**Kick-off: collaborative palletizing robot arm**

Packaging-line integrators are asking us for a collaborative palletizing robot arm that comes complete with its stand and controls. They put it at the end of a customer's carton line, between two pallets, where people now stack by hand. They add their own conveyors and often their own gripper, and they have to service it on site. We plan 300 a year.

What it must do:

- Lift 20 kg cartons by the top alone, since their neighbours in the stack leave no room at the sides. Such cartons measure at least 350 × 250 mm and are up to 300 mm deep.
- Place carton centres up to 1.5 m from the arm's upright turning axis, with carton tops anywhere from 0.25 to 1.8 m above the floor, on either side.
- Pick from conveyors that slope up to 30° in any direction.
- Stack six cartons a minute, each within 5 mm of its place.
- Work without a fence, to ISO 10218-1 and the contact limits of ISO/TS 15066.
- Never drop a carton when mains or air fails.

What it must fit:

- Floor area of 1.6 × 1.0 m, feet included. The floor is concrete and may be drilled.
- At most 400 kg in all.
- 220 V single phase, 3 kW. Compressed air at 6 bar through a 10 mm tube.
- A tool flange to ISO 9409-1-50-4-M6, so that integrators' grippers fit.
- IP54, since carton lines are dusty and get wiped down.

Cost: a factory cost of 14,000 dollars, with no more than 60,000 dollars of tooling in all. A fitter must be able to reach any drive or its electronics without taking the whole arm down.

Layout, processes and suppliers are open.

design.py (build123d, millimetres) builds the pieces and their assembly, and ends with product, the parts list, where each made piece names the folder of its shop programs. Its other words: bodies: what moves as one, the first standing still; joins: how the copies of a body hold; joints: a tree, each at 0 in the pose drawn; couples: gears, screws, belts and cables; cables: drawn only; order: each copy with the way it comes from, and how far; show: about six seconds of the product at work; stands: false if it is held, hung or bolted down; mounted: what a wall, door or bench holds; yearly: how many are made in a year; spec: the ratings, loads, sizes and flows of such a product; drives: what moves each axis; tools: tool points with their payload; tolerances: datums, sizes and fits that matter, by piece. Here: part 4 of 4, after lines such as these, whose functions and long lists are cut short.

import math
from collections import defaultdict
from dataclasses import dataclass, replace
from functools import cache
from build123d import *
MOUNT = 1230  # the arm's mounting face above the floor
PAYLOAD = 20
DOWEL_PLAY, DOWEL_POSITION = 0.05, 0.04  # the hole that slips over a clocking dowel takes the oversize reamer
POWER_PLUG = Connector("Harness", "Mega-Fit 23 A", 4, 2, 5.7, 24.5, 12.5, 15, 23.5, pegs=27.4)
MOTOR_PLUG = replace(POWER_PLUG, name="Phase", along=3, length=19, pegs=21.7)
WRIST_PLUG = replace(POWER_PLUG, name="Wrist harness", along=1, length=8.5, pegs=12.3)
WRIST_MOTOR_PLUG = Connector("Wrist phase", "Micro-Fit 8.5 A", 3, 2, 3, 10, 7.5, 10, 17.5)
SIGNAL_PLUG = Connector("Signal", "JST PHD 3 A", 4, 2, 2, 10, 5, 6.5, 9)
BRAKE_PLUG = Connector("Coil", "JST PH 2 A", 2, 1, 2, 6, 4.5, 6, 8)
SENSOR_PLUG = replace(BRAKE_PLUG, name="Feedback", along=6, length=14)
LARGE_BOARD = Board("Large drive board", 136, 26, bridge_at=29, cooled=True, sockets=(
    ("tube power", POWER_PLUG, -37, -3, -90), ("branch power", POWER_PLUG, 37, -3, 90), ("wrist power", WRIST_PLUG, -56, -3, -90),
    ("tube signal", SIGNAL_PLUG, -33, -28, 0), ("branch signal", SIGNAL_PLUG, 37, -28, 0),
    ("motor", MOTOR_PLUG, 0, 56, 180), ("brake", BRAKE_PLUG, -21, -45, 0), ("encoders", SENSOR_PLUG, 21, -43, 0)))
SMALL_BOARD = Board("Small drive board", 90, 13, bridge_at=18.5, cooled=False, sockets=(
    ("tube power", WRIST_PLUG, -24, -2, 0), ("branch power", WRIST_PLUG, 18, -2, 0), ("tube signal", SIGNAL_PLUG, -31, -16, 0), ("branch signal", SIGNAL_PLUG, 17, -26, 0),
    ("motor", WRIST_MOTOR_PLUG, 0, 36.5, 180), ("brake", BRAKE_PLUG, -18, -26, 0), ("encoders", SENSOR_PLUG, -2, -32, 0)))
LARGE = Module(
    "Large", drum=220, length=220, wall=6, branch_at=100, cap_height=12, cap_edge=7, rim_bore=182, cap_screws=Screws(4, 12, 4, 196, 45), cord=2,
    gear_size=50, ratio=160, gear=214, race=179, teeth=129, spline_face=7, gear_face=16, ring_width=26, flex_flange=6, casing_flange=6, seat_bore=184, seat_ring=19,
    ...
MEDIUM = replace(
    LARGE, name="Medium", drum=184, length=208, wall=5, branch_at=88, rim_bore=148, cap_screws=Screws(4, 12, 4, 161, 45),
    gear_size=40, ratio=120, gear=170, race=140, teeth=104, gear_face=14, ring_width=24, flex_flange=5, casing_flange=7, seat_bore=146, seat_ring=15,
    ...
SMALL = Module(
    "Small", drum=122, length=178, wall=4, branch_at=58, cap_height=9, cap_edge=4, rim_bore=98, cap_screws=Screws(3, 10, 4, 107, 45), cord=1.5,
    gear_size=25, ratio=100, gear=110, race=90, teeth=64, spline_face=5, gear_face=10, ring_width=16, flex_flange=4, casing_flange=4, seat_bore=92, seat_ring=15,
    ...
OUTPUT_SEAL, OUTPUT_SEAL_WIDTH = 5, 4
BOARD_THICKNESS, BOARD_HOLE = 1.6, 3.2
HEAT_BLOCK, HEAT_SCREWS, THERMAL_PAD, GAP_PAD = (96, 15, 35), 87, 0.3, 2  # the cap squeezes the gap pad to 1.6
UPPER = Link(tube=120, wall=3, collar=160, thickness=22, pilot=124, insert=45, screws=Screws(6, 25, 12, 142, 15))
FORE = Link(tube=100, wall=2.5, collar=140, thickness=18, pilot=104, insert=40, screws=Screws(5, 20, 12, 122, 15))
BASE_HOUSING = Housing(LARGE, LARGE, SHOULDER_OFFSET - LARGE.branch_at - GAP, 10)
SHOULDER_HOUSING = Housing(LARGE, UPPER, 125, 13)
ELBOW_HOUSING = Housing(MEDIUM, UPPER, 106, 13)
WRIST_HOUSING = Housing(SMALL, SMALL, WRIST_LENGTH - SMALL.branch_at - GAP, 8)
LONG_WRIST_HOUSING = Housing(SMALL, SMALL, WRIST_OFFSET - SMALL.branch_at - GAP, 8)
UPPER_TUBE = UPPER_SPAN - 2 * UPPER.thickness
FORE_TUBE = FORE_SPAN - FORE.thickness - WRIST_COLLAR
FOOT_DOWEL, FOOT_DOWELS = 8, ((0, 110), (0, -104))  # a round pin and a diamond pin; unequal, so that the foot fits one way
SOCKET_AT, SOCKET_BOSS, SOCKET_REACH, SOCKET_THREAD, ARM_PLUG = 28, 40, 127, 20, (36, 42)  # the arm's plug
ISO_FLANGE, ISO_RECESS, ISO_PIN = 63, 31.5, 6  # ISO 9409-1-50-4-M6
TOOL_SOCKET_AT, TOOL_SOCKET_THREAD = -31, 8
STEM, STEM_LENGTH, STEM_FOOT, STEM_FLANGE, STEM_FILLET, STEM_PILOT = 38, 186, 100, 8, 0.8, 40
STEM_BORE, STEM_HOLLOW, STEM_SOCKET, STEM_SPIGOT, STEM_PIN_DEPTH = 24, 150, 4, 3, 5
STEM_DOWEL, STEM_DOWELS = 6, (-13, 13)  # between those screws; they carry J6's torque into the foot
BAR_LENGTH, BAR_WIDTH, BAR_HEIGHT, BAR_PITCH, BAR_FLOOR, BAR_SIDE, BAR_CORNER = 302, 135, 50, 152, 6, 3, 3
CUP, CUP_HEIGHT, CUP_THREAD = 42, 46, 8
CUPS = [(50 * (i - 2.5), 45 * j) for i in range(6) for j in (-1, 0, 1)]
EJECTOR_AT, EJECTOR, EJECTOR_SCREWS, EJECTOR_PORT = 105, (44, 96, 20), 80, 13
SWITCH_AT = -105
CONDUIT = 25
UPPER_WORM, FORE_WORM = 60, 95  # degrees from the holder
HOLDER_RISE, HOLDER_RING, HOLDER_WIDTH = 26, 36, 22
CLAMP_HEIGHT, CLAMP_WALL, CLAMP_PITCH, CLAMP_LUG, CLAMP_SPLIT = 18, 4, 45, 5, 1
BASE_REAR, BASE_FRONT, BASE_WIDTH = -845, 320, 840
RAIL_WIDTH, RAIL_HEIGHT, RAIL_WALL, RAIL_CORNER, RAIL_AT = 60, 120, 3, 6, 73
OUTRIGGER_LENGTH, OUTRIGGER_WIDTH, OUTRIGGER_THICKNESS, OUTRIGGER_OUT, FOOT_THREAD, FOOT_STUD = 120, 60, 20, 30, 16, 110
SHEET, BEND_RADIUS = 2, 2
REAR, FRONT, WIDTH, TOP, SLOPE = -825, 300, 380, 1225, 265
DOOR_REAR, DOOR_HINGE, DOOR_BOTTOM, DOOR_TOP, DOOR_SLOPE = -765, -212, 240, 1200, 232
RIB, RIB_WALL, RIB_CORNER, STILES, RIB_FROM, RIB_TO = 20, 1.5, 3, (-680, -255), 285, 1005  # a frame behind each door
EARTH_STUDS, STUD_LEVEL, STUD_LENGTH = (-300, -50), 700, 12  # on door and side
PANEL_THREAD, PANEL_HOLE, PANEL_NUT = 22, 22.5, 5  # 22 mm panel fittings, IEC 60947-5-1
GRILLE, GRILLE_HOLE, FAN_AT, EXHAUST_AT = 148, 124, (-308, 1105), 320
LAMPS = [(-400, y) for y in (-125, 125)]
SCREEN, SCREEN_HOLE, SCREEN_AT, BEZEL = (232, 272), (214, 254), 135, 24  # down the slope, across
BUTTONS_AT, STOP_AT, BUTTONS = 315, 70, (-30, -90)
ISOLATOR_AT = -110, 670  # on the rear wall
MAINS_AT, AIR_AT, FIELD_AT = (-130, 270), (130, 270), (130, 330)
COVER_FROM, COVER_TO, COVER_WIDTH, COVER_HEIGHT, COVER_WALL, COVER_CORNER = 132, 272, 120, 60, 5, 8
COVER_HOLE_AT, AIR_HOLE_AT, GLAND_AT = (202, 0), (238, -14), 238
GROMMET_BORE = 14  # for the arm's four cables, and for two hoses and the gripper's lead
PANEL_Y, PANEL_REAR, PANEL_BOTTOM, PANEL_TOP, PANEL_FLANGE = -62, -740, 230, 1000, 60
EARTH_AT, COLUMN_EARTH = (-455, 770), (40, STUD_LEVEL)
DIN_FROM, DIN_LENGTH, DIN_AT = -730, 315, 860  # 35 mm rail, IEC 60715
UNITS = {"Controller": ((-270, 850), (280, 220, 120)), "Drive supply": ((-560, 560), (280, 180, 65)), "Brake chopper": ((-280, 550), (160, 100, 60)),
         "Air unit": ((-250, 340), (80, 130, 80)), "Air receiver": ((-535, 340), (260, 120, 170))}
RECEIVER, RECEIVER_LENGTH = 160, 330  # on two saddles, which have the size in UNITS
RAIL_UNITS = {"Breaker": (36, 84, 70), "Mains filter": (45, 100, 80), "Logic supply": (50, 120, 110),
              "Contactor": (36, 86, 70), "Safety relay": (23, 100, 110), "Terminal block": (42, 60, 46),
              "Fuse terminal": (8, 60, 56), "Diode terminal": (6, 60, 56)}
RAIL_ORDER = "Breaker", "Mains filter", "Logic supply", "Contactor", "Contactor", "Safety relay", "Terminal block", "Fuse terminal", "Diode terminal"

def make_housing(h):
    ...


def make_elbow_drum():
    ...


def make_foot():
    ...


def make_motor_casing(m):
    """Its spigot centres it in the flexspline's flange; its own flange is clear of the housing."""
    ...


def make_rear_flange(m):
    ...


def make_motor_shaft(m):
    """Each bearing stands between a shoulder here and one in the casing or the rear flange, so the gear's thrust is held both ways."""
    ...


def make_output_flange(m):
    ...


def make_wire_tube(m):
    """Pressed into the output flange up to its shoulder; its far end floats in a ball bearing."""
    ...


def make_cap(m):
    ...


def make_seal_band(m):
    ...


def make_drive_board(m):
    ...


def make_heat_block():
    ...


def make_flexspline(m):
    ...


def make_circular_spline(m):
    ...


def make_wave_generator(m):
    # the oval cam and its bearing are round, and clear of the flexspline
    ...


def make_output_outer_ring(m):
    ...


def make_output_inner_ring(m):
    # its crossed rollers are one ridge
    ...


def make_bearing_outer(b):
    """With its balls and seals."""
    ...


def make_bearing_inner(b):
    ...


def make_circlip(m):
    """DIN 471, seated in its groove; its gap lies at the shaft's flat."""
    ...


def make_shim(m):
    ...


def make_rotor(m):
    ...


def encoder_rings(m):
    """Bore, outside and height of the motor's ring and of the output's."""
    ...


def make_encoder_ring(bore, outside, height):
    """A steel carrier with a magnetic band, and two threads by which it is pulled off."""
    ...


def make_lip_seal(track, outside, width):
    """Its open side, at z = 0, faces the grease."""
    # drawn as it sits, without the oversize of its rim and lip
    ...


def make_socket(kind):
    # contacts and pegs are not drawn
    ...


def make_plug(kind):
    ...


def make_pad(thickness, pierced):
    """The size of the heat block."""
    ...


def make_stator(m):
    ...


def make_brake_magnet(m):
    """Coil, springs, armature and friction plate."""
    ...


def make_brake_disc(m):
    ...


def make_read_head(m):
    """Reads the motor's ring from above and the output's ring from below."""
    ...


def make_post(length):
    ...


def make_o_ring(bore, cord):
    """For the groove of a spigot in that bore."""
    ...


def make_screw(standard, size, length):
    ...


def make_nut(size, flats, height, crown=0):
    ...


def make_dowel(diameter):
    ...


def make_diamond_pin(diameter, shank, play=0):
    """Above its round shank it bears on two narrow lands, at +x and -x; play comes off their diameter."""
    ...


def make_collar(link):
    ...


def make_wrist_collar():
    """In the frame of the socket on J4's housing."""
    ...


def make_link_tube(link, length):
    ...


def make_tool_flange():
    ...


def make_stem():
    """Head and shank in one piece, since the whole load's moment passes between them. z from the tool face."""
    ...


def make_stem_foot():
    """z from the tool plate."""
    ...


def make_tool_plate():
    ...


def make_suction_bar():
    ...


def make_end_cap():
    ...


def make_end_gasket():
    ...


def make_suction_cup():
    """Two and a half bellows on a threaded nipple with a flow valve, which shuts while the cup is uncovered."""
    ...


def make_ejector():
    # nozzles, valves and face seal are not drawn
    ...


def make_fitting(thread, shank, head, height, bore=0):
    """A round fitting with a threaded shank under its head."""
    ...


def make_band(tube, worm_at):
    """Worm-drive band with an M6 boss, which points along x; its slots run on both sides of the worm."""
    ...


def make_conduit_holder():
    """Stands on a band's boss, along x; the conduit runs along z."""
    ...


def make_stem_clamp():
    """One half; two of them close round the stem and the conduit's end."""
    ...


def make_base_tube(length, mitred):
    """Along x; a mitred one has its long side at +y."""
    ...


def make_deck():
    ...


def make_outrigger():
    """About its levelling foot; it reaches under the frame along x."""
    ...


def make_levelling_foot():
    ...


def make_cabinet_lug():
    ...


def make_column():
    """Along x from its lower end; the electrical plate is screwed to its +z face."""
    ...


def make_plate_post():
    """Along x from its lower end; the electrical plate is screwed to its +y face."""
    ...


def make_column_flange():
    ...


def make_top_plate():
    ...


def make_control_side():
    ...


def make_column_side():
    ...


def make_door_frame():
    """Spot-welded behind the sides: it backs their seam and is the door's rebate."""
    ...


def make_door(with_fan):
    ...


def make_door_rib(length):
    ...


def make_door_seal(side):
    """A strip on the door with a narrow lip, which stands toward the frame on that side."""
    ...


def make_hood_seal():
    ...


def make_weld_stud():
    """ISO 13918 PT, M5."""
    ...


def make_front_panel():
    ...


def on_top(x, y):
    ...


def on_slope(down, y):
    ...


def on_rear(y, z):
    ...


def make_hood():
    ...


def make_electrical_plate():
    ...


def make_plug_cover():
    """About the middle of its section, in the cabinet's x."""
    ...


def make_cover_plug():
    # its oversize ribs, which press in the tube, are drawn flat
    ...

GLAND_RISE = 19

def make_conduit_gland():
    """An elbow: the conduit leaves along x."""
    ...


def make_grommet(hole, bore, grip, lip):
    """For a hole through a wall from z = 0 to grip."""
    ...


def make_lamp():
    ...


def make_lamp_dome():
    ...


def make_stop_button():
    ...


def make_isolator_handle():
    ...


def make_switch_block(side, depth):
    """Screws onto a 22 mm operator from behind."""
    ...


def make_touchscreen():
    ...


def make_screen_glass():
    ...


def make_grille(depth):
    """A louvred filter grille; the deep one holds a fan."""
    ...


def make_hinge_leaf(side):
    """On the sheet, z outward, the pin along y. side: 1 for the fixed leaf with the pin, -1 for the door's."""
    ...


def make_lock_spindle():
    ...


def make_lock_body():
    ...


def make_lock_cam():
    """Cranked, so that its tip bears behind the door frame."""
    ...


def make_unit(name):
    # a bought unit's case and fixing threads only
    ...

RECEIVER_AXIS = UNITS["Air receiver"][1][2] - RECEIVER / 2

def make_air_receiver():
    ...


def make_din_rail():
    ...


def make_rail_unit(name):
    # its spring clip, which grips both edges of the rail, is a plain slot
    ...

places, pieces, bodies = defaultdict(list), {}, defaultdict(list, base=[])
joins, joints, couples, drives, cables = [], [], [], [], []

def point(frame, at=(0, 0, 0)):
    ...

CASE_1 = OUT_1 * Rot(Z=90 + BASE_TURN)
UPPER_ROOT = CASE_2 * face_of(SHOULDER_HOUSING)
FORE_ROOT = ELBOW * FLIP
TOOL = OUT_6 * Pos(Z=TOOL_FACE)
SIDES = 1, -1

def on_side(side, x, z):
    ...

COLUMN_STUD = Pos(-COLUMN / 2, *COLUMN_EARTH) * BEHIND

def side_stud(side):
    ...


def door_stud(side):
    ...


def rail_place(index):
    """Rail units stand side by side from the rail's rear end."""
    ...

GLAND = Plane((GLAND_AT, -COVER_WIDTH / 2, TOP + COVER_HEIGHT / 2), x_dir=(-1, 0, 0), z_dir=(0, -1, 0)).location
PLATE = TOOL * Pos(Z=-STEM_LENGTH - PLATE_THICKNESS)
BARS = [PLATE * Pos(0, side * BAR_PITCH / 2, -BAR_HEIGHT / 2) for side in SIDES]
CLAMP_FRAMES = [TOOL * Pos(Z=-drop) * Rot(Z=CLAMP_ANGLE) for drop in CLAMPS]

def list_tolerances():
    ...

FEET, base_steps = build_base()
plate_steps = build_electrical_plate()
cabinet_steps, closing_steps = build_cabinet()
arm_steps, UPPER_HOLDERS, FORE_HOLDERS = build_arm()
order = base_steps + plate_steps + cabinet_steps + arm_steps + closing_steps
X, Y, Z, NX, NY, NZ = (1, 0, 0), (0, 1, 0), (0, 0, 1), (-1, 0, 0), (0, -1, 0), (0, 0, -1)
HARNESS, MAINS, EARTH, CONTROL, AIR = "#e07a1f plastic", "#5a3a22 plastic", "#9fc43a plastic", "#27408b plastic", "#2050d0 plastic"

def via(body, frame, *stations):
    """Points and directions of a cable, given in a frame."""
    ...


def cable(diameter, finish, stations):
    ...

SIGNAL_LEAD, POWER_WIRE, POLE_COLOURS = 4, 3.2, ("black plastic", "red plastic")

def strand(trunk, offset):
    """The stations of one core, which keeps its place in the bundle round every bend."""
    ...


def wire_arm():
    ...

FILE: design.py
def lay_conduit():
    """Round the foot, up behind the upper arm, over the elbow, along the forearm, and round the wrist to the stem.
    Its loops are 1,380, 740 and 890 long; the ends of the axes' ranges take about 1,200."""
    lying = TOP + CONDUIT / 2 + 1.5
    held = lambda body, frame, along=Z: via(body, frame, *[((0, 0, along[2] * z), along) for z in (-HOLDER_WIDTH / 2, HOLDER_WIDTH / 2)])
    path = via("base", GLAND, ((18, 0, GLAND_RISE), X), ((42, 0, GLAND_RISE), X))
    path += via("base", Location(), ((20, -155, lying + 3), (-1, -0.1, -0.05)), ((-190, -50, lying), (-0.7, 1, 0)), ((-230, 115, lying + 3), (0.1, 1, 0.1)))
    path += via("shoulder", CASE_1, ((410, 110, -5), (0.2, -0.3, 1)), ((365, 125, 135), (-1, 0.1, 0.8)))
    path += held("upper arm", UPPER_HOLDERS[0]) + via("upper arm", UPPER_ROOT, ((-10, -82, 330), Z)) + held("upper arm", UPPER_HOLDERS[1])
    path += via("upper arm", UPPER_ROOT, ((-70, -130, 775), (-0.3, 0.2, 1)), ((-10, -20, 925), (1, 0.8, 0.25)))
    path += via("forearm", FORE_ROOT, ((70, 165, -90), (-0.9, -0.1, 0.8)))
    path += held("forearm", FORE_HOLDERS[0]) + via("forearm", FORE_ROOT, ((0, 72, 300), Z)) + held("forearm", FORE_HOLDERS[1])
    path += via("forearm", TOOL, ((-20, -180, 225), (1, -0.1, -0.1)))
    path += via("wrist 1", TOOL, ((150, -180, 220), (1, 0.3, -0.1)), ((265, -70, 170), (0.1, 1, -0.8)))
    path += via("wrist 2", TOOL, ((210, 0, 95), (-1, 0.2, -0.5))) + via("tool", TOOL, ((65, -35, 40), (-1, -0.2, -0.9)))
    path += held("tool", CLAMP_FRAMES[0] * Pos(X=CLAMP_PITCH), NZ) + held("tool", CLAMP_FRAMES[1] * Pos(X=CLAMP_PITCH), NZ)
    cable(CONDUIT, "black rubber", path)


def wire_tool():
    """From the conduit's end to each bar: air and valve lead to its ejector, and a lead to its switch."""
    length, width, height = EJECTOR
    end, inlet = CLAMP_FRAMES[1] * Pos(CLAMP_PITCH, 0, -HOLDER_WIDTH / 2), EJECTOR_AT - length / 2
    far, near = [bar * Pos(Z=BAR_HEIGHT / 2) for bar in BARS]
    leaving = lambda x, y: via("tool", end, ((x, y, 0), NZ))
    port = (inlet - 12, 0, height / 2), X
    cable(6, AIR, leaving(5, -3) + via("tool", near, ((25, 14, 42), (-0.1, -0.6, -0.8)), ((45, 0, 19), (1, -0.15, -0.35)), port))
    cable(6, AIR, leaving(3, 4) + via("tool", TOOL, ((50, 5, 25 - STEM_LENGTH), (0.1, 1, -0.15))) + via("tool", far, ((48, -16, 24), (0.4, 1, -0.35)), port))
    for bar, side in ((near, 1), (far, -1)):
        round_stem = [] if side > 0 else via("tool", TOOL, ((40, -2, 36 - STEM_LENGTH), (-0.1, 1, -0.3)))
        cable(2.5, "black plastic", leaving(-2, -2 * side) + round_stem + via("tool", bar, ((60, side * 30, 22), (1, 0, -0.3)), ((inlet, side * 28, height - 5), X)))
        cable(2.5, "black plastic", leaving(-6, -3 * side) + round_stem + via("tool", bar, ((-10, side * 22, 40), (-1, -0.4 * side, 0)), ((SWITCH_AT + 14, 0, 38), NX), ((SWITCH_AT, 0, 24), NZ)))

def wire_cabinet():
    at = lambda *stations: via("base", Location(), *stations)
    face = PANEL_Y + SHEET

    def terminal(name, up, leaving=True, x=0, deep=30, second=False):
        """On the top (up 1) or the underside (-1) of a unit."""
        if name in UNITS:
            (middle, z), (_, high, _) = UNITS[name]
        else:
            middle, z, high = rail_place(RAIL_ORDER.index(name) + second).position.X, DIN_AT, RAIL_UNITS[name][1]
        return at(((middle + x, face + deep, z + up * high / 2), (0, 0, up if leaving else -up)))

    def loop(diameter, finish, start, end, up):
        """A half circle between two terminals on the rail."""
        (_, a, _), (_, b, _) = start[0], end[0]
        crest = (a[0] + b[0]) / 2, a[1], up * (max(up * a[2], up * b[2]) + abs(b[0] - a[0]) / 2)
        cable(diameter, finish, start + at((crest, (b[0] - a[0], 0, 0))) + end)

    into = lambda name, up, **where: terminal(name, up, False, **where)
    (controller, level), (along, _, _) = UNITS["Controller"]
    controller_side = lambda deep, z: at(((controller - along / 2, face + deep, level + z), X))

    # mains and earth
    (inlet_y, inlet_z), (switch_y, switch_z), switch_x = MAINS_AT, ISOLATOR_AT, REAR + 40
    cable(10, "black rubber", at(((REAR + 60, inlet_y, 5), NX), ((REAR - 30, inlet_y, 5), NX), ((REAR - 80, inlet_y, 55), Z), ((REAR - 80, inlet_y, inlet_z - 50), Z), ((REAR - 30, inlet_y, inlet_z), X), ((REAR + 15, inlet_y, inlet_z), X),
                                 ((switch_x + 15, inlet_y, inlet_z + 40), Z), ((switch_x, switch_y, switch_z - 25), Z)))
    cable(6, MAINS, at(((switch_x, switch_y, switch_z + 25), Z), ((switch_x + 10, PANEL_Y, 750), (0.3, 1, 0.2)), ((-730, face + 30, 775), (1, 0, 0.2))) + into("Breaker", -1))
    loop(6, MAINS, terminal("Breaker", 1), into("Mains filter", 1), 1)
    loop(6, MAINS, terminal("Mains filter", -1, deep=18), into("Logic supply", -1, deep=18), -1)
    loop(6, MAINS, terminal("Mains filter", -1, deep=36), into("Contactor", -1, deep=36), -1)
    loop(6, MAINS, terminal("Contactor", 1, x=-3), into("Contactor", 1, x=3, second=True), 1)
    cable(6, MAINS, terminal("Contactor", -1, second=True) + into("Drive supply", 1, x=20))
    cable(4, EARTH, at(((switch_x + 12, switch_y, switch_z - 25), NZ), ((switch_x + 15, PANEL_Y, 610), Y), ((-750, face + 18, 660), (0.3, 0, 1)), ((-680, face + 15, 725), X), ((-500, face + 15, 760), (1, 0, 0.4)))
          + into("Terminal block", -1, x=-12, deep=15))
    cable(4, EARTH, terminal("Terminal block", -1, deep=20) + at(((EARTH_AT[0], face + 6, EARTH_AT[1] + 3), NZ)))
    cable(4, EARTH, terminal("Terminal block", -1, x=12, deep=25) + into("Drive supply", 1, x=50, deep=45))
    loop(4, EARTH, terminal("Terminal block", 1, x=-16, deep=8), into("Mains filter", 1, x=15, deep=8), 1)
    loop(4, EARTH, terminal("Terminal block", -1, x=-16, deep=8), into("Logic supply", -1, x=15, deep=8), -1)

    to_stud = lambda body, frame, along: via(body, frame, ((0, 0, 6), along))
    cable(4, EARTH, at(((EARTH_AT[0], face + 6, EARTH_AT[1] - 3), NZ), ((-380, 20, STUD_LEVEL), X)) + to_stud("base", COLUMN_STUD, NZ))
    cable(4, EARTH, terminal("Terminal block", -1, deep=35) + at(((-400, 70, STUD_LEVEL + 15), (1, 0.4, 0)), ((-90, 140, STUD_LEVEL + 15), (1, 0.4, 0))) + to_stud("base", side_stud(1), NZ))
    for side, door in zip(SIDES, ("left door", "right door")):
        sagging = at(((DOOR_HINGE - 20, side * 135, STUD_LEVEL - 40), X), ((-110, side * 140, STUD_LEVEL - 40), X))
        cable(4, EARTH, to_stud(door, door_stud(side), Z) + sagging + to_stud("base", side_stud(side), NZ))

    # 48 V, in two cores of 10 mm2; to the arm with the bus lead and the stop lead beside them
    x, y = COVER_HOLE_AT
    to_arm = at(((-110, 100, 1040), (1, 0.6, 0.2)), ((90, 110, 1070), (1, -0.2, 0.2)), ((x, y, TOP - 40), Z), ((x, y, TOP + 4), Z),
                ((x - 29, y, MOUNT + SOCKET_AT), NX), ((SOCKET_REACH + ARM_PLUG[1], y, MOUNT + SOCKET_AT), NX))
    for side, finish in zip(SIDES, POLE_COLOURS):
        cable(6.5, finish, terminal("Drive supply", 1, x=125, deep=32 + 8 * side) + into("Controller", -1, x=-115, deep=32 + 8 * side))
        cable(6.5, finish, strand(terminal("Controller", 1, x=100, deep=95) + to_arm, (3.3 * side, 0)))
    cable(7, "red plastic", terminal("Brake chopper", 1, x=10) + into("Controller", -1))
    beside = lambda side: strand(terminal("Controller", 1, x=100, deep=95) + to_arm, (0, 4.4 * side))
    cable(SIGNAL_LEAD, HARNESS, beside(1))
    cable(SIGNAL_LEAD, "yellow plastic", terminal("Safety relay", 1, deep=60) + at(((-430, face + 110, 1010), (1, 0.2, 0.1))) + beside(-1)[1:])

    # 24 V and the stop circuit
    cable(4, CONTROL, terminal("Logic supply", 1, deep=60) + at(((-575, face + 60, level + 100), X)) + controller_side(60, 100))
    loop(3, CONTROL, terminal("Logic supply", 1, x=15, deep=14), into("Fuse terminal", 1, deep=14), 1)
    cable(3, CONTROL, terminal("Fuse terminal", -1, deep=9) + controller_side(9, -40))
    cable(3, CONTROL, terminal("Fuse terminal", -1, deep=12) + at(((-425, face + 23, 818), (0.4, 1, 0))) + into("Diode terminal", -1, deep=34))
    cable(4, CONTROL, terminal("Safety relay", 1, deep=36) + at(((-468, face + 36, level + 80), X)) + controller_side(36, 80))
    for second in (False, True):  # coil and mirror contact
        loop(3, CONTROL, terminal("Safety relay", -1, deep=46 - 6 * second), into("Contactor", -1, x=8, deep=46 - 6 * second, second=second), -1)
    behind = lambda frame, depth: via("base", frame, ((0, 0, -depth), NZ))
    cable(4, "yellow plastic", behind(on_slope(BUTTONS_AT, STOP_AT), SHEET + 42) + at(((-680, 55, 945), X), ((-535, 18, 960), (1, -0.2, 0))) + into("Safety relay", 1, deep=74))
    for k, y in enumerate(BUTTONS):
        from_button = behind(on_slope(BUTTONS_AT, y), 30) + at(((-748, y + 22, 962), (0.4, 1, -0.2)), ((-700, 15 - 50 * k, 975), X), ((-520, -10 - 25 * k, 975), X))
        cable(3, CONTROL, from_button + into("Safety relay", 1, deep=50 - 25 * k))
        if k:  # the button that frees the brakes
            cable(3, CONTROL, strand(from_button, (-3, 0)) + into("Diode terminal", 1, deep=25))
    field = behind(on_rear(*FIELD_AT), 14) + at(((-750, 130, 420), (0.3, 0, 1)), ((-600, 80, 700), (1, -0.4, 0.4)))
    cable(4, "yellow plastic", strand(field, (2, 0)) + into("Safety relay", -1, deep=70))
    cable(4, CONTROL, strand(field, (-2, 0)) + at(((-420, 45, 690), X)) + into("Controller", -1, x=-100, deep=100))
    cable(3, CONTROL, terminal("Air unit", 1, deep=70) + at(((-250, face + 85, 550), Z)) + into("Controller", -1, x=20, deep=85))
    cable(6, CONTROL, behind(on_slope(SCREEN_AT, 0), 36) + at(((-420, 20, 1040), (1, 0, -0.2))) + into("Controller", 1, x=-100, deep=85))
    for (x, y), deep in zip(LAMPS, (30, 100)):
        cable(3, CONTROL, behind(on_top(x, y), 22) + at(((x + 30, face + deep, 1060), NZ)) + into("Controller", 1, x=-70, deep=deep))
    x, z = FAN_AT
    slack = at(((DOOR_HINGE + 65, -150, z - 15), (1, 0.3, -0.6)), ((DOOR_HINGE + 85, -110, z - 60), (-0.3, 1, -0.5)), ((DOOR_HINGE + 35, -50, 1020), (-0.6, 0.7, -0.7)))  # for the door's swing
    cable(3, CONTROL, via("right door", on_side(-1, x, z), ((GRILLE_HOLE / 2, 0, -30), X)) + slack + into("Controller", 1, x=80))

    # air and the gripper's lead, to the conduit
    (unit, z), (along, _, _) = UNITS["Air unit"]
    receiver = lambda end: at(((UNITS["Air receiver"][0][0] + end * RECEIVER_LENGTH / 2, face + RECEIVER_AXIS, z), X))
    cable(10, AIR, behind(on_rear(*AIR_AT), 20) + at(((-755, 80, 305), (0.6, -1, 0.7))) + receiver(-1))
    cable(10, AIR, receiver(1) + at(((unit - along / 2, face + 65, z), X)))
    x, y = AIR_HOLE_AT
    middle = TOP + COVER_HEIGHT / 2
    rising = lambda aside, out: at(((x + aside, y + out, TOP - 60), Z), ((x + aside, y + out, TOP + 8), Z), ((x + aside, y - 22, middle + out), NY), ((x + aside, -COVER_WIDTH / 2, middle + out), NY))
    for side in SIDES:
        cable(6, AIR, at(((unit + along / 2, face + 35 + 8 * side, z), X), ((-120, 105 + 5 * side, 480), (0.6, 0.3, 1)), ((110, 105 + 5 * side, 850), (0.6, -0.1, 1))) + rising(3 * side, -1.7))
    cable(5, "black plastic", terminal("Controller", 1, x=125, deep=110) + at(((-100, 115, 1010), (1, 0.5, 0.1)), ((110, 122, 1040), (1, -0.2, 0.2))) + rising(0, 3))


wire_arm()
lay_conduit()
wire_tool()
wire_cabinet()


if __name__ == "__main__":
    assembly = Compound(children=[
        *[at * make_deck() for at in places["Deck"]],  # Deck
        *[at * make_base_tube(BASE_FRONT - BASE_REAR, True) for at in places["Base rail"]],  # Base rail
        *[at * make_base_tube(BASE_WIDTH, True) for at in places["Base end"]],  # Base end
        *[at * make_base_tube(BASE_WIDTH - 2 * RAIL_WIDTH, False) for at in places["Base cross tube"]],  # Base cross tube
        *[at * make_outrigger() for at in places["Outrigger"]],  # Outrigger
        *[at * make_cabinet_lug() for at in places["Cabinet lug"]],  # Cabinet lug
        *[at * make_plate_post() for at in places["Plate post"]],  # Plate post
        *[at * make_levelling_foot() for at in places["Levelling foot"]],  # Levelling foot
        *[at * make_nut(FOOT_THREAD, 24, 14.8) for at in places["Foot lock nut"]],  # Foot lock nut
        *[at * make_column_flange() for at in places["Column flange"]],  # Column flange
        *[at * make_column() for at in places["Column"]],  # Column
        *[at * make_top_plate() for at in places["Top plate"]],  # Top plate
        *[at * make_electrical_plate() for at in places["Electrical plate"]],  # Electrical plate
        *[at * make_unit("Controller") for at in places["Controller"]],  # Controller
        *[at * make_unit("Drive supply") for at in places["Drive supply"]],  # Drive supply
        *[at * make_unit("Brake chopper") for at in places["Brake chopper"]],  # Brake chopper
        *[at * make_unit("Air unit") for at in places["Air unit"]],  # Air unit
        *[at * make_air_receiver() for at in places["Air receiver"]],  # Air receiver
        *[at * make_din_rail() for at in places["Mounting rail"]],  # Mounting rail
        *[at * make_nut(5, 8, 4.7, 1.5) for at in places["Lock nut M5"]],  # Lock nut M5
        *[at * make_nut(5, 8, 4.7, 1.5) for at in places["Earth stud nut"]],  # Earth stud nut
        *[at * make_rail_unit("Diode terminal") for at in places["Diode terminal"]],  # Diode terminal
        *[at * make_rail_unit("Fuse terminal") for at in places["Fuse terminal"]],  # Fuse terminal
        *[at * make_rail_unit("Terminal block") for at in places["Terminal block"]],  # Terminal block
        *[at * make_rail_unit("Safety relay") for at in places["Safety relay"]],  # Safety relay
        *[at * make_rail_unit("Contactor") for at in places["Contactor"]],  # Contactor
        *[at * make_rail_unit("Logic supply") for at in places["Logic supply"]],  # Logic supply
        *[at * make_rail_unit("Mains filter") for at in places["Mains filter"]],  # Mains filter
        *[at * make_rail_unit("Breaker") for at in places["Breaker"]],  # Breaker
        *[at * make_hood() for at in places["Hood"]],  # Hood
        *[at * make_front_panel() for at in places["Front panel"]],  # Front panel
        *[at * make_control_side() for at in places["Control side"]],  # Control side
        *[at * make_column_side() for at in places["Column side"]],  # Column side
        *[at * make_door_frame() for at in places["Door frame"]],  # Door frame
        *[at * make_weld_stud() for at in places["Weld stud"]],  # Weld stud
        *[at * make_lamp() for at in places["Lamp base"]],  # Lamp base
        *[at * make_nut(PANEL_THREAD, 27, PANEL_NUT) for at in places["Panel nut"]],  # Panel nut
        *[at * make_lamp_dome() for at in places["Lamp dome"]],  # Lamp dome
        *[at * make_fitting(PANEL_THREAD, 30, 26, 4) for at in places["Push button"]],  # Push button
        *[at * make_stop_button() for at in places["Stop button"]],  # Stop button
        *[at * make_switch_block(32, 42) for at in places["Stop contact block"]],  # Stop contact block
        *[at * make_isolator_handle() for at in places["Isolator handle"]],  # Isolator handle
        *[at * make_switch_block(50, 60) for at in places["Isolator switch"]],  # Isolator switch
        *[at * make_fitting(PANEL_THREAD, 12, 27, 24, 10) for at in places["Mains gland"]],  # Mains gland
        *[at * make_fitting(PANEL_THREAD, 20, 26, 14, 10) for at in places["Air inlet"]],  # Air inlet
        *[at * make_fitting(PANEL_THREAD, 14, 26, 10) for at in places["Field socket"]],  # Field socket
        *[at * make_touchscreen() for at in places["Touchscreen"]],  # Touchscreen
        *[at * make_screen_glass() for at in places["Screen glass"]],  # Screen glass
        *[at * make_grille(18) for at in places["Exhaust grille"]],  # Exhaust grille
        *[at * make_plug_cover() for at in places["Plug cover"]],  # Plug cover
        *[at * make_cover_plug() for at in places["Cover end plug"]],  # Cover end plug
        *[at * make_grommet(PANEL_HOLE, GROMMET_BORE, SHEET + COVER_WALL, 3) for at in places["Cover grommet"]],  # Cover grommet
        *[at * make_hood_seal() for at in places["Hood seal"]],  # Hood seal
        *[at * make_conduit_gland() for at in places["Conduit gland"]],  # Conduit gland
        *[at * make_door(False) for at in places["Door"]],  # Door
        *[at * make_door_rib(RIB_TO - RIB_FROM) for at in places["Door stile"]],  # Door stile
        *[at * make_door_rib(STILES[1] - STILES[0] - RIB) for at in places["Door rail"]],  # Door rail
        *[at * make_door_seal(1) for at in places["Door seal"]],  # Door seal
        *[at * make_door_seal(-1) for at in places["Fan door seal"]],  # Fan door seal
        *[at * make_hinge_leaf(-1) for at in places["Hinge door leaf"]],  # Hinge door leaf
        *[at * make_hinge_leaf(1) for at in places["Hinge frame leaf"]],  # Hinge frame leaf
        *[at * make_lock_body() for at in places["Lock body"]],  # Lock body
        *[at * make_lock_spindle() for at in places["Lock spindle"]],  # Lock spindle
        *[at * make_lock_cam() for at in places["Lock cam"]],  # Lock cam
        *[at * make_door(True) for at in places["Fan door"]],  # Fan door
        *[at * make_grille(50) for at in places["Filter fan"]],  # Filter fan
        *[at * make_motor_casing(LARGE) for at in places["Large motor casing"]],  # Large motor casing
        *[at * make_stator(LARGE) for at in places["Large stator"]],  # Large stator
        *[at * make_lip_seal(LARGE.track, LARGE.lip_seal, LARGE.lip_seal_width) for at in places["Lip seal 50"]],  # Lip seal 50
        *[at * make_motor_shaft(LARGE) for at in places["Large motor shaft"]],  # Large motor shaft
        *[at * make_rotor(LARGE) for at in places["Large rotor"]],  # Large rotor
        *[at * make_bearing_inner(LARGE.tube_bearing) for at in places["Bearing 6706 inner ring"]],  # Bearing 6706 inner ring
        *[at * make_bearing_outer(LARGE.tube_bearing) for at in places["Bearing 6706 outer ring"]],  # Bearing 6706 outer ring
        *[at * make_bearing_inner(LARGE.bearing) for at in places["Bearing 6910 inner ring"]],  # Bearing 6910 inner ring
        *[at * make_bearing_outer(LARGE.bearing) for at in places["Bearing 6910 outer ring"]],  # Bearing 6910 outer ring
        *[at * make_shim(LARGE) for at in places["Bearing shim 72"]],  # Bearing shim 72
        *[at * make_rear_flange(LARGE) for at in places["Large rear flange"]],  # Large rear flange
        *[at * make_brake_magnet(LARGE) for at in places["Large brake magnet"]],  # Large brake magnet
        *[at * make_brake_disc(LARGE) for at in places["Large brake disc"]],  # Large brake disc
        *[at * make_encoder_ring(*encoder_rings(LARGE)[0]) for at in places["Motor encoder ring 66"]],  # Motor encoder ring 66
        *[at * make_read_head(LARGE) for at in places["Encoder read head 66"]],  # Encoder read head 66
        *[at * make_post(LARGE.posts.length) for at in places["Board post 50"]],  # Board post 50
        *[at * make_post(MEDIUM.posts.length) for at in places["Board post 45"]],  # Board post 45
        *[at * make_flexspline(LARGE) for at in places["Large flexspline"]],  # Large flexspline
        *[at * make_wave_generator(LARGE) for at in places["Large wave generator"]],  # Large wave generator
        *[at * make_output_outer_ring(LARGE) for at in places["Large crossed roller bearing outer ring"]],  # Large crossed roller bearing outer ring
        *[at * make_output_inner_ring(LARGE) for at in places["Large crossed roller bearing inner ring"]],  # Large crossed roller bearing inner ring
        *[at * make_circular_spline(LARGE) for at in places["Large circular spline"]],  # Large circular spline
        *[at * make_circlip(LARGE) for at in places["Circlip 47"]],  # Circlip 47
        *[at * make_housing(BASE_HOUSING) for at in places["Base housing"]],  # Base housing
        *[at * make_output_flange(LARGE) for at in places["Large output flange"]],  # Large output flange
        *[at * make_wire_tube(LARGE) for at in places["Large wire tube"]],  # Large wire tube
        *[at * make_encoder_ring(*encoder_rings(LARGE)[1]) for at in places["Output encoder ring 66"]],  # Output encoder ring 66
        *[at * make_drive_board(LARGE) for at in places["Large drive board"]],  # Large drive board
        *[at * make_pad(THERMAL_PAD, True) for at in places["Thermal pad"]],  # Thermal pad
        *[at * make_heat_block() for at in places["Heat block"]],  # Heat block
        *[at * make_pad(GAP_PAD, False) for at in places["Thermal gap pad"]],  # Thermal gap pad
        *[at * make_socket(POWER_PLUG) for at in places["Harness socket"]],  # Harness socket
        *[at * make_plug(POWER_PLUG) for at in places["Harness plug"]],  # Harness plug
        *[at * make_socket(MOTOR_PLUG) for at in places["Phase socket"]],  # Phase socket
        *[at * make_plug(MOTOR_PLUG) for at in places["Phase plug"]],  # Phase plug
        *[at * make_socket(WRIST_PLUG) for at in places["Wrist harness socket"]],  # Wrist harness socket
        *[at * make_plug(WRIST_PLUG) for at in places["Wrist harness plug"]],  # Wrist harness plug
        *[at * make_socket(WRIST_MOTOR_PLUG) for at in places["Wrist phase socket"]],  # Wrist phase socket
        *[at * make_plug(WRIST_MOTOR_PLUG) for at in places["Wrist phase plug"]],  # Wrist phase plug
        *[at * make_socket(SIGNAL_PLUG) for at in places["Signal socket"]],  # Signal socket
        *[at * make_plug(SIGNAL_PLUG) for at in places["Signal plug"]],  # Signal plug
        *[at * make_socket(BRAKE_PLUG) for at in places["Coil socket"]],  # Coil socket
        *[at * make_plug(BRAKE_PLUG) for at in places["Coil plug"]],  # Coil plug
        *[at * make_socket(SENSOR_PLUG) for at in places["Feedback socket"]],  # Feedback socket
        *[at * make_plug(SENSOR_PLUG) for at in places["Feedback plug"]],  # Feedback plug
        *[at * make_cap(LARGE) for at in places["Large cap"]],  # Large cap
        *[at * make_lip_seal(LARGE.output_track, LARGE.gear, OUTPUT_SEAL_WIDTH) for at in places["Large output seal"]],  # Large output seal
        *[at * make_grommet(LARGE_BOARD.bore, LARGE_BOARD.bore - 3, BOARD_THICKNESS, 1.2) for at in places["Board grommet 26"]],  # Board grommet 26
        *[at * make_o_ring(LARGE.rim_bore, LARGE.cord) for at in places["Large cap seal"]],  # Large cap seal
        *[at * make_housing(SHOULDER_HOUSING) for at in places["Shoulder housing"]],  # Shoulder housing
        *[at * make_motor_casing(MEDIUM) for at in places["Medium motor casing"]],  # Medium motor casing
        *[at * make_stator(MEDIUM) for at in places["Medium stator"]],  # Medium stator
        *[at * make_motor_shaft(MEDIUM) for at in places["Medium motor shaft"]],  # Medium motor shaft
        *[at * make_rotor(MEDIUM) for at in places["Medium rotor"]],  # Medium rotor
        *[at * make_rear_flange(MEDIUM) for at in places["Medium rear flange"]],  # Medium rear flange
        *[at * make_brake_magnet(MEDIUM) for at in places["Medium brake magnet"]],  # Medium brake magnet
        *[at * make_brake_disc(MEDIUM) for at in places["Medium brake disc"]],  # Medium brake disc
        *[at * make_post(SMALL.posts.length) for at in places["Board post 40"]],  # Board post 40
        *[at * make_flexspline(MEDIUM) for at in places["Medium flexspline"]],  # Medium flexspline
        *[at * make_wave_generator(MEDIUM) for at in places["Medium wave generator"]],  # Medium wave generator
        *[at * make_output_outer_ring(MEDIUM) for at in places["Medium crossed roller bearing outer ring"]],  # Medium crossed roller bearing outer ring
        *[at * make_output_inner_ring(MEDIUM) for at in places["Medium crossed roller bearing inner ring"]],  # Medium crossed roller bearing inner ring
        *[at * make_circular_spline(MEDIUM) for at in places["Medium circular spline"]],  # Medium circular spline
        *[at * make_housing(ELBOW_HOUSING) for at in places["Elbow housing"]],  # Elbow housing
        *[at * make_output_flange(MEDIUM) for at in places["Medium output flange"]],  # Medium output flange
        *[at * make_wire_tube(MEDIUM) for at in places["Medium wire tube"]],  # Medium wire tube
        *[at * make_cap(MEDIUM) for at in places["Medium cap"]],  # Medium cap
        *[at * make_lip_seal(MEDIUM.output_track, MEDIUM.gear, OUTPUT_SEAL_WIDTH) for at in places["Medium output seal"]],  # Medium output seal
        *[at * make_o_ring(MEDIUM.rim_bore, MEDIUM.cord) for at in places["Medium cap seal"]],  # Medium cap seal
        *[at * make_motor_casing(SMALL) for at in places["Small motor casing"]],  # Small motor casing
        *[at * make_stator(SMALL) for at in places["Small stator"]],  # Small stator
        *[at * make_lip_seal(SMALL.track, SMALL.lip_seal, SMALL.lip_seal_width) for at in places["Lip seal 30"]],  # Lip seal 30
        *[at * make_motor_shaft(SMALL) for at in places["Small motor shaft"]],  # Small motor shaft
        *[at * make_rotor(SMALL) for at in places["Small rotor"]],  # Small rotor
        *[at * make_bearing_inner(SMALL.tube_bearing) for at in places["Bearing 6702 inner ring"]],  # Bearing 6702 inner ring
        *[at * make_bearing_outer(SMALL.tube_bearing) for at in places["Bearing 6702 outer ring"]],  # Bearing 6702 outer ring
        *[at * make_bearing_inner(SMALL.bearing) for at in places["Bearing 6806 inner ring"]],  # Bearing 6806 inner ring
        *[at * make_bearing_outer(SMALL.bearing) for at in places["Bearing 6806 outer ring"]],  # Bearing 6806 outer ring
        *[at * make_shim(SMALL) for at in places["Bearing shim 42"]],  # Bearing shim 42
        *[at * make_rear_flange(SMALL) for at in places["Small rear flange"]],  # Small rear flange
        *[at * make_brake_magnet(SMALL) for at in places["Small brake magnet"]],  # Small brake magnet
        *[at * make_brake_disc(SMALL) for at in places["Small brake disc"]],  # Small brake disc
        *[at * make_encoder_ring(*encoder_rings(SMALL)[0]) for at in places["Motor encoder ring 40"]],  # Motor encoder ring 40
        *[at * make_read_head(SMALL) for at in places["Encoder read head 40"]],  # Encoder read head 40
        *[at * make_flexspline(SMALL) for at in places["Small flexspline"]],  # Small flexspline
        *[at * make_wave_generator(SMALL) for at in places["Small wave generator"]],  # Small wave generator
        *[at * make_output_outer_ring(SMALL) for at in places["Small crossed roller bearing outer ring"]],  # Small crossed roller bearing outer ring
        *[at * make_output_inner_ring(SMALL) for at in places["Small crossed roller bearing inner ring"]],  # Small crossed roller bearing inner ring
        *[at * make_circular_spline(SMALL) for at in places["Small circular spline"]],  # Small circular spline
        *[at * make_circlip(SMALL) for at in places["Circlip 27"]],  # Circlip 27
        *[at * make_housing(WRIST_HOUSING) for at in places["Wrist housing"]],  # Wrist housing
        *[at * make_output_flange(SMALL) for at in places["Small output flange"]],  # Small output flange
        *[at * make_wire_tube(SMALL) for at in places["Small wire tube"]],  # Small wire tube
        *[at * make_encoder_ring(*encoder_rings(SMALL)[1]) for at in places["Output encoder ring 40"]],  # Output encoder ring 40
        *[at * make_drive_board(SMALL) for at in places["Small drive board"]],  # Small drive board
        *[at * make_cap(SMALL) for at in places["Small cap"]],  # Small cap
        *[at * make_lip_seal(SMALL.output_track, SMALL.gear, OUTPUT_SEAL_WIDTH) for at in places["Small output seal"]],  # Small output seal
        *[at * make_grommet(SMALL_BOARD.bore, SMALL_BOARD.bore - 3, BOARD_THICKNESS, 1.2) for at in places["Board grommet 13"]],  # Board grommet 13
        *[at * make_o_ring(SMALL.rim_bore, SMALL.cord) for at in places["Small cap seal"]],  # Small cap seal
        *[at * make_housing(LONG_WRIST_HOUSING) for at in places["Long wrist housing"]],  # Long wrist housing
        *[at * make_foot() for at in places["Foot"]],  # Foot
        *[at * make_fitting(SOCKET_THREAD, 14, *ARM_PLUG) for at in places["Arm plug"]],  # Arm plug
        *[at * make_seal_band(LARGE) for at in places["Large seal band"]],  # Large seal band
        *[at * make_link_tube(UPPER, UPPER_TUBE) for at in places["Upper arm tube"]],  # Upper arm tube
        *[at * make_collar(UPPER) for at in places["Upper arm collar"]],  # Upper arm collar
        *[at * make_band(UPPER.tube, UPPER_WORM) for at in places["Band 120"]],  # Band 120
        *[at * make_conduit_holder() for at in places["Conduit holder"]],  # Conduit holder
        *[at * make_elbow_drum() for at in places["Elbow drum"]],  # Elbow drum
        *[at * make_seal_band(MEDIUM) for at in places["Medium seal band"]],  # Medium seal band
        *[at * make_link_tube(FORE, FORE_TUBE) for at in places["Forearm tube"]],  # Forearm tube
        *[at * make_collar(FORE) for at in places["Forearm collar"]],  # Forearm collar
        *[at * make_wrist_collar() for at in places["Wrist collar"]],  # Wrist collar
        *[at * make_band(FORE.tube, FORE_WORM) for at in places["Band 100"]],  # Band 100
        *[at * make_seal_band(SMALL) for at in places["Small seal band"]],  # Small seal band
        *[at * make_tool_flange() for at in places["Tool flange"]],  # Tool flange
        *[at * make_fitting(TOOL_SOCKET_THREAD, 10, 11, 10) for at in places["Tool socket"]],  # Tool socket
        *[at * make_stem() for at in places["Stem"]],  # Stem
        *[at * make_stem_foot() for at in places["Stem foot"]],  # Stem foot
        *[at * make_tool_plate() for at in places["Tool plate"]],  # Tool plate
        *[at * make_suction_bar() for at in places["Suction bar"]],  # Suction bar
        *[at * make_end_gasket() for at in places["End gasket"]],  # End gasket
        *[at * make_end_cap() for at in places["End cap"]],  # End cap
        *[at * make_suction_cup() for at in places["Suction cup"]],  # Suction cup
        *[at * make_ejector() for at in places["Ejector"]],  # Ejector
        *[at * make_fitting(CUP_THREAD, BAR_FLOOR, 22, 24) for at in places["Vacuum switch"]],  # Vacuum switch
        *[at * make_stem_clamp() for at in places["Stem clamp"]],  # Stem clamp
        *[at * make_nut(4, 7, 3.2, 1.8) for at in places["Lock nut M4"]],  # Lock nut M4
        *[at * make_screw("ISO7380", 5, 10) for at in places["Button screw M5x10, thread lock"]],  # Button screw M5x10, thread lock
        *[at * make_screw("ISO7380", 5, 12) for at in places["Button screw M5x12, thread lock"]],  # Button screw M5x12, thread lock
        *[at * make_screw("ISO7380", 5, 8) for at in places["Button screw M5x8, thread lock"]],  # Button screw M5x8, thread lock
        *[at * make_screw("ISO7380", 6, 12) for at in places["Button screw M6x12, thread lock"]],  # Button screw M6x12, thread lock
        *[at * make_screw("ISO7380", 8, 16) for at in places["Button screw M8x16, thread lock"]],  # Button screw M8x16, thread lock
        *[at * make_screw("ISO4762", 10, 30) for at in places["Cap screw M10x30, thread lock"]],  # Cap screw M10x30, thread lock
        *[at * make_screw("ISO4762", 12, 35) for at in places["Cap screw M12x35, thread lock"]],  # Cap screw M12x35, thread lock
        *[at * make_screw("ISO4762", 3, 10) for at in places["Cap screw M3x10, thread lock"]],  # Cap screw M3x10, thread lock
        *[at * make_screw("ISO4762", 3, 12) for at in places["Cap screw M3x12, thread lock"]],  # Cap screw M3x12, thread lock
        *[at * make_screw("ISO4762", 3, 25) for at in places["Cap screw M3x25, thread lock"]],  # Cap screw M3x25, thread lock
        *[at * make_screw("ISO4762", 3, 8) for at in places["Cap screw M3x8, thread lock"]],  # Cap screw M3x8, thread lock
        *[at * make_screw("ISO4762", 4, 12) for at in places["Cap screw M4x12, thread lock"]],  # Cap screw M4x12, thread lock
        *[at * make_screw("ISO4762", 4, 16) for at in places["Cap screw M4x16, thread lock"]],  # Cap screw M4x16, thread lock
        *[at * make_screw("ISO4762", 4, 20) for at in places["Cap screw M4x20, thread lock"]],  # Cap screw M4x20, thread lock
        *[at * make_screw("ISO4762", 4, 25) for at in places["Cap screw M4x25, thread lock"]],  # Cap screw M4x25, thread lock
        *[at * make_screw("ISO4762", 4, 30) for at in places["Cap screw M4x30, thread lock"]],  # Cap screw M4x30, thread lock
        *[at * make_screw("ISO4762", 4, 35) for at in places["Cap screw M4x35, thread lock"]],  # Cap screw M4x35, thread lock
        *[at * make_screw("ISO4762", 5, 20) for at in places["Cap screw M5x20, thread lock"]],  # Cap screw M5x20, thread lock
        *[at * make_screw("ISO4762", 5, 25) for at in places["Cap screw M5x25, thread lock"]],  # Cap screw M5x25, thread lock
        *[at * make_screw("ISO4762", 6, 12) for at in places["Cap screw M6x12, thread lock"]],  # Cap screw M6x12, thread lock
        *[at * make_screw("ISO4762", 6, 16) for at in places["Cap screw M6x16, thread lock"]],  # Cap screw M6x16, thread lock
        *[at * make_screw("ISO4762", 6, 20) for at in places["Cap screw M6x20, thread lock"]],  # Cap screw M6x20, thread lock
        *[at * make_screw("ISO4762", 6, 25) for at in places["Cap screw M6x25, thread lock"]],  # Cap screw M6x25, thread lock
        *[at * make_screw("ISO4762", 6, 30) for at in places["Cap screw M6x30, thread lock"]],  # Cap screw M6x30, thread lock
        *[at * make_screw("ISO4762", 6, 45) for at in places["Cap screw M6x45, thread lock"]],  # Cap screw M6x45, thread lock
        *[at * make_screw("ISO4762", 8, 35) for at in places["Cap screw M8x35, thread lock"]],  # Cap screw M8x35, thread lock
        *[at * make_screw("ISO4762", 8, 50) for at in places["Cap screw M8x50, thread lock"]],  # Cap screw M8x50, thread lock
        *[at * make_screw("ISO10642", 4, 12) for at in places["Countersunk screw M4x12, thread lock"]],  # Countersunk screw M4x12, thread lock
        *[at * make_screw("ISO10642", 4, 16) for at in places["Countersunk screw M4x16, thread lock"]],  # Countersunk screw M4x16, thread lock
        *[at * make_screw("ISO10642", 6, 16) for at in places["Countersunk screw M6x16, thread lock"]],  # Countersunk screw M6x16, thread lock
        *[at * make_dowel(2.5) for at in places["Dowel 2.5x6"]],  # Dowel 2.5x6
        *[at * make_dowel(4) for at in places["Dowel 4x8"]],  # Dowel 4x8
        *[at * make_dowel(STEM_DOWEL) for at in places["Dowel 6x12"]],  # Dowel 6x12
        *[at * make_dowel(8) for at in places["Dowel 8x16"]],  # Dowel 8x16
        *[at * make_diamond_pin(FOOT_DOWEL, FOOT_DOWEL) for at in places["Diamond pin"]],  # Diamond pin
        *[at * make_diamond_pin(ISO_PIN, STEM_PIN_DEPTH, DOWEL_PLAY) for at in places["Stem diamond pin"]],  # Stem diamond pin
    ])

product = {
    "name": "Collaborative palletizing robot arm, six axes, 20 kg, on its control cabinet",
    "yearly": 300,
    "pieces": pieces,
    "bodies": dict(bodies),
    "joins": joins,
    "joints": joints,
    "couples": couples,
    "drives": drives,
    "tools": [{"on": "Suction bar-1", "at": point(PLATE, (0, 0, -BAR_HEIGHT - CUP_HEIGHT)), "payload_kg": PAYLOAD}],
    "cables": cables,
    "order": order,
    "tolerances": list_tolerances(),
    "stands": False,
    "mounted": FEET,  # each by an M12 floor anchor, which the site supplies
    "show": [
        {"move": {"shoulder": 10, "elbow": 8, "wrist 1": 18}, "seconds": 0.8},
        {"move": {"shoulder": -6, "elbow": -6, "wrist 1": -12}, "seconds": 0.8},
        {"move": {"base": -95, "shoulder": 6, "elbow": -14, "wrist 1": -8, "wrist 3": 95}, "seconds": 1.4},
        {"move": {"shoulder": 48, "elbow": -8, "wrist 1": 40}, "seconds": 1},
        {"move": {"shoulder": -6, "elbow": -6, "wrist 1": -12, "wrist 2": 30, "wrist 3": 0}, "seconds": 1},
        {"move": {"base": 95, "wrist 2": -30, "wrist 3": -95}, "seconds": 1.8},
        {"move": {"base": 0, "shoulder": 0, "elbow": 0, "wrist 1": 0, "wrist 2": 0, "wrist 3": 0}, "seconds": 1.2},
    ],
    # For IP54 the cabinet is bedded on the deck in sealant, which is not drawn
    "spec": {"grams": 350000, "volts": 220, "watts": 3000, "ip": 54, "mates": [["Tool flange-1", "PCD 50"]],
             "flows": [{"of": "air", "bar": -0.7, "in": point(BARS[0], (*CUPS[0], -BAR_HEIGHT / 2 - CUP_HEIGHT + 3)),
                        "out": point(BARS[0], (EJECTOR_AT, 0, BAR_HEIGHT / 2 + 2)), "bore": 3}]},
}
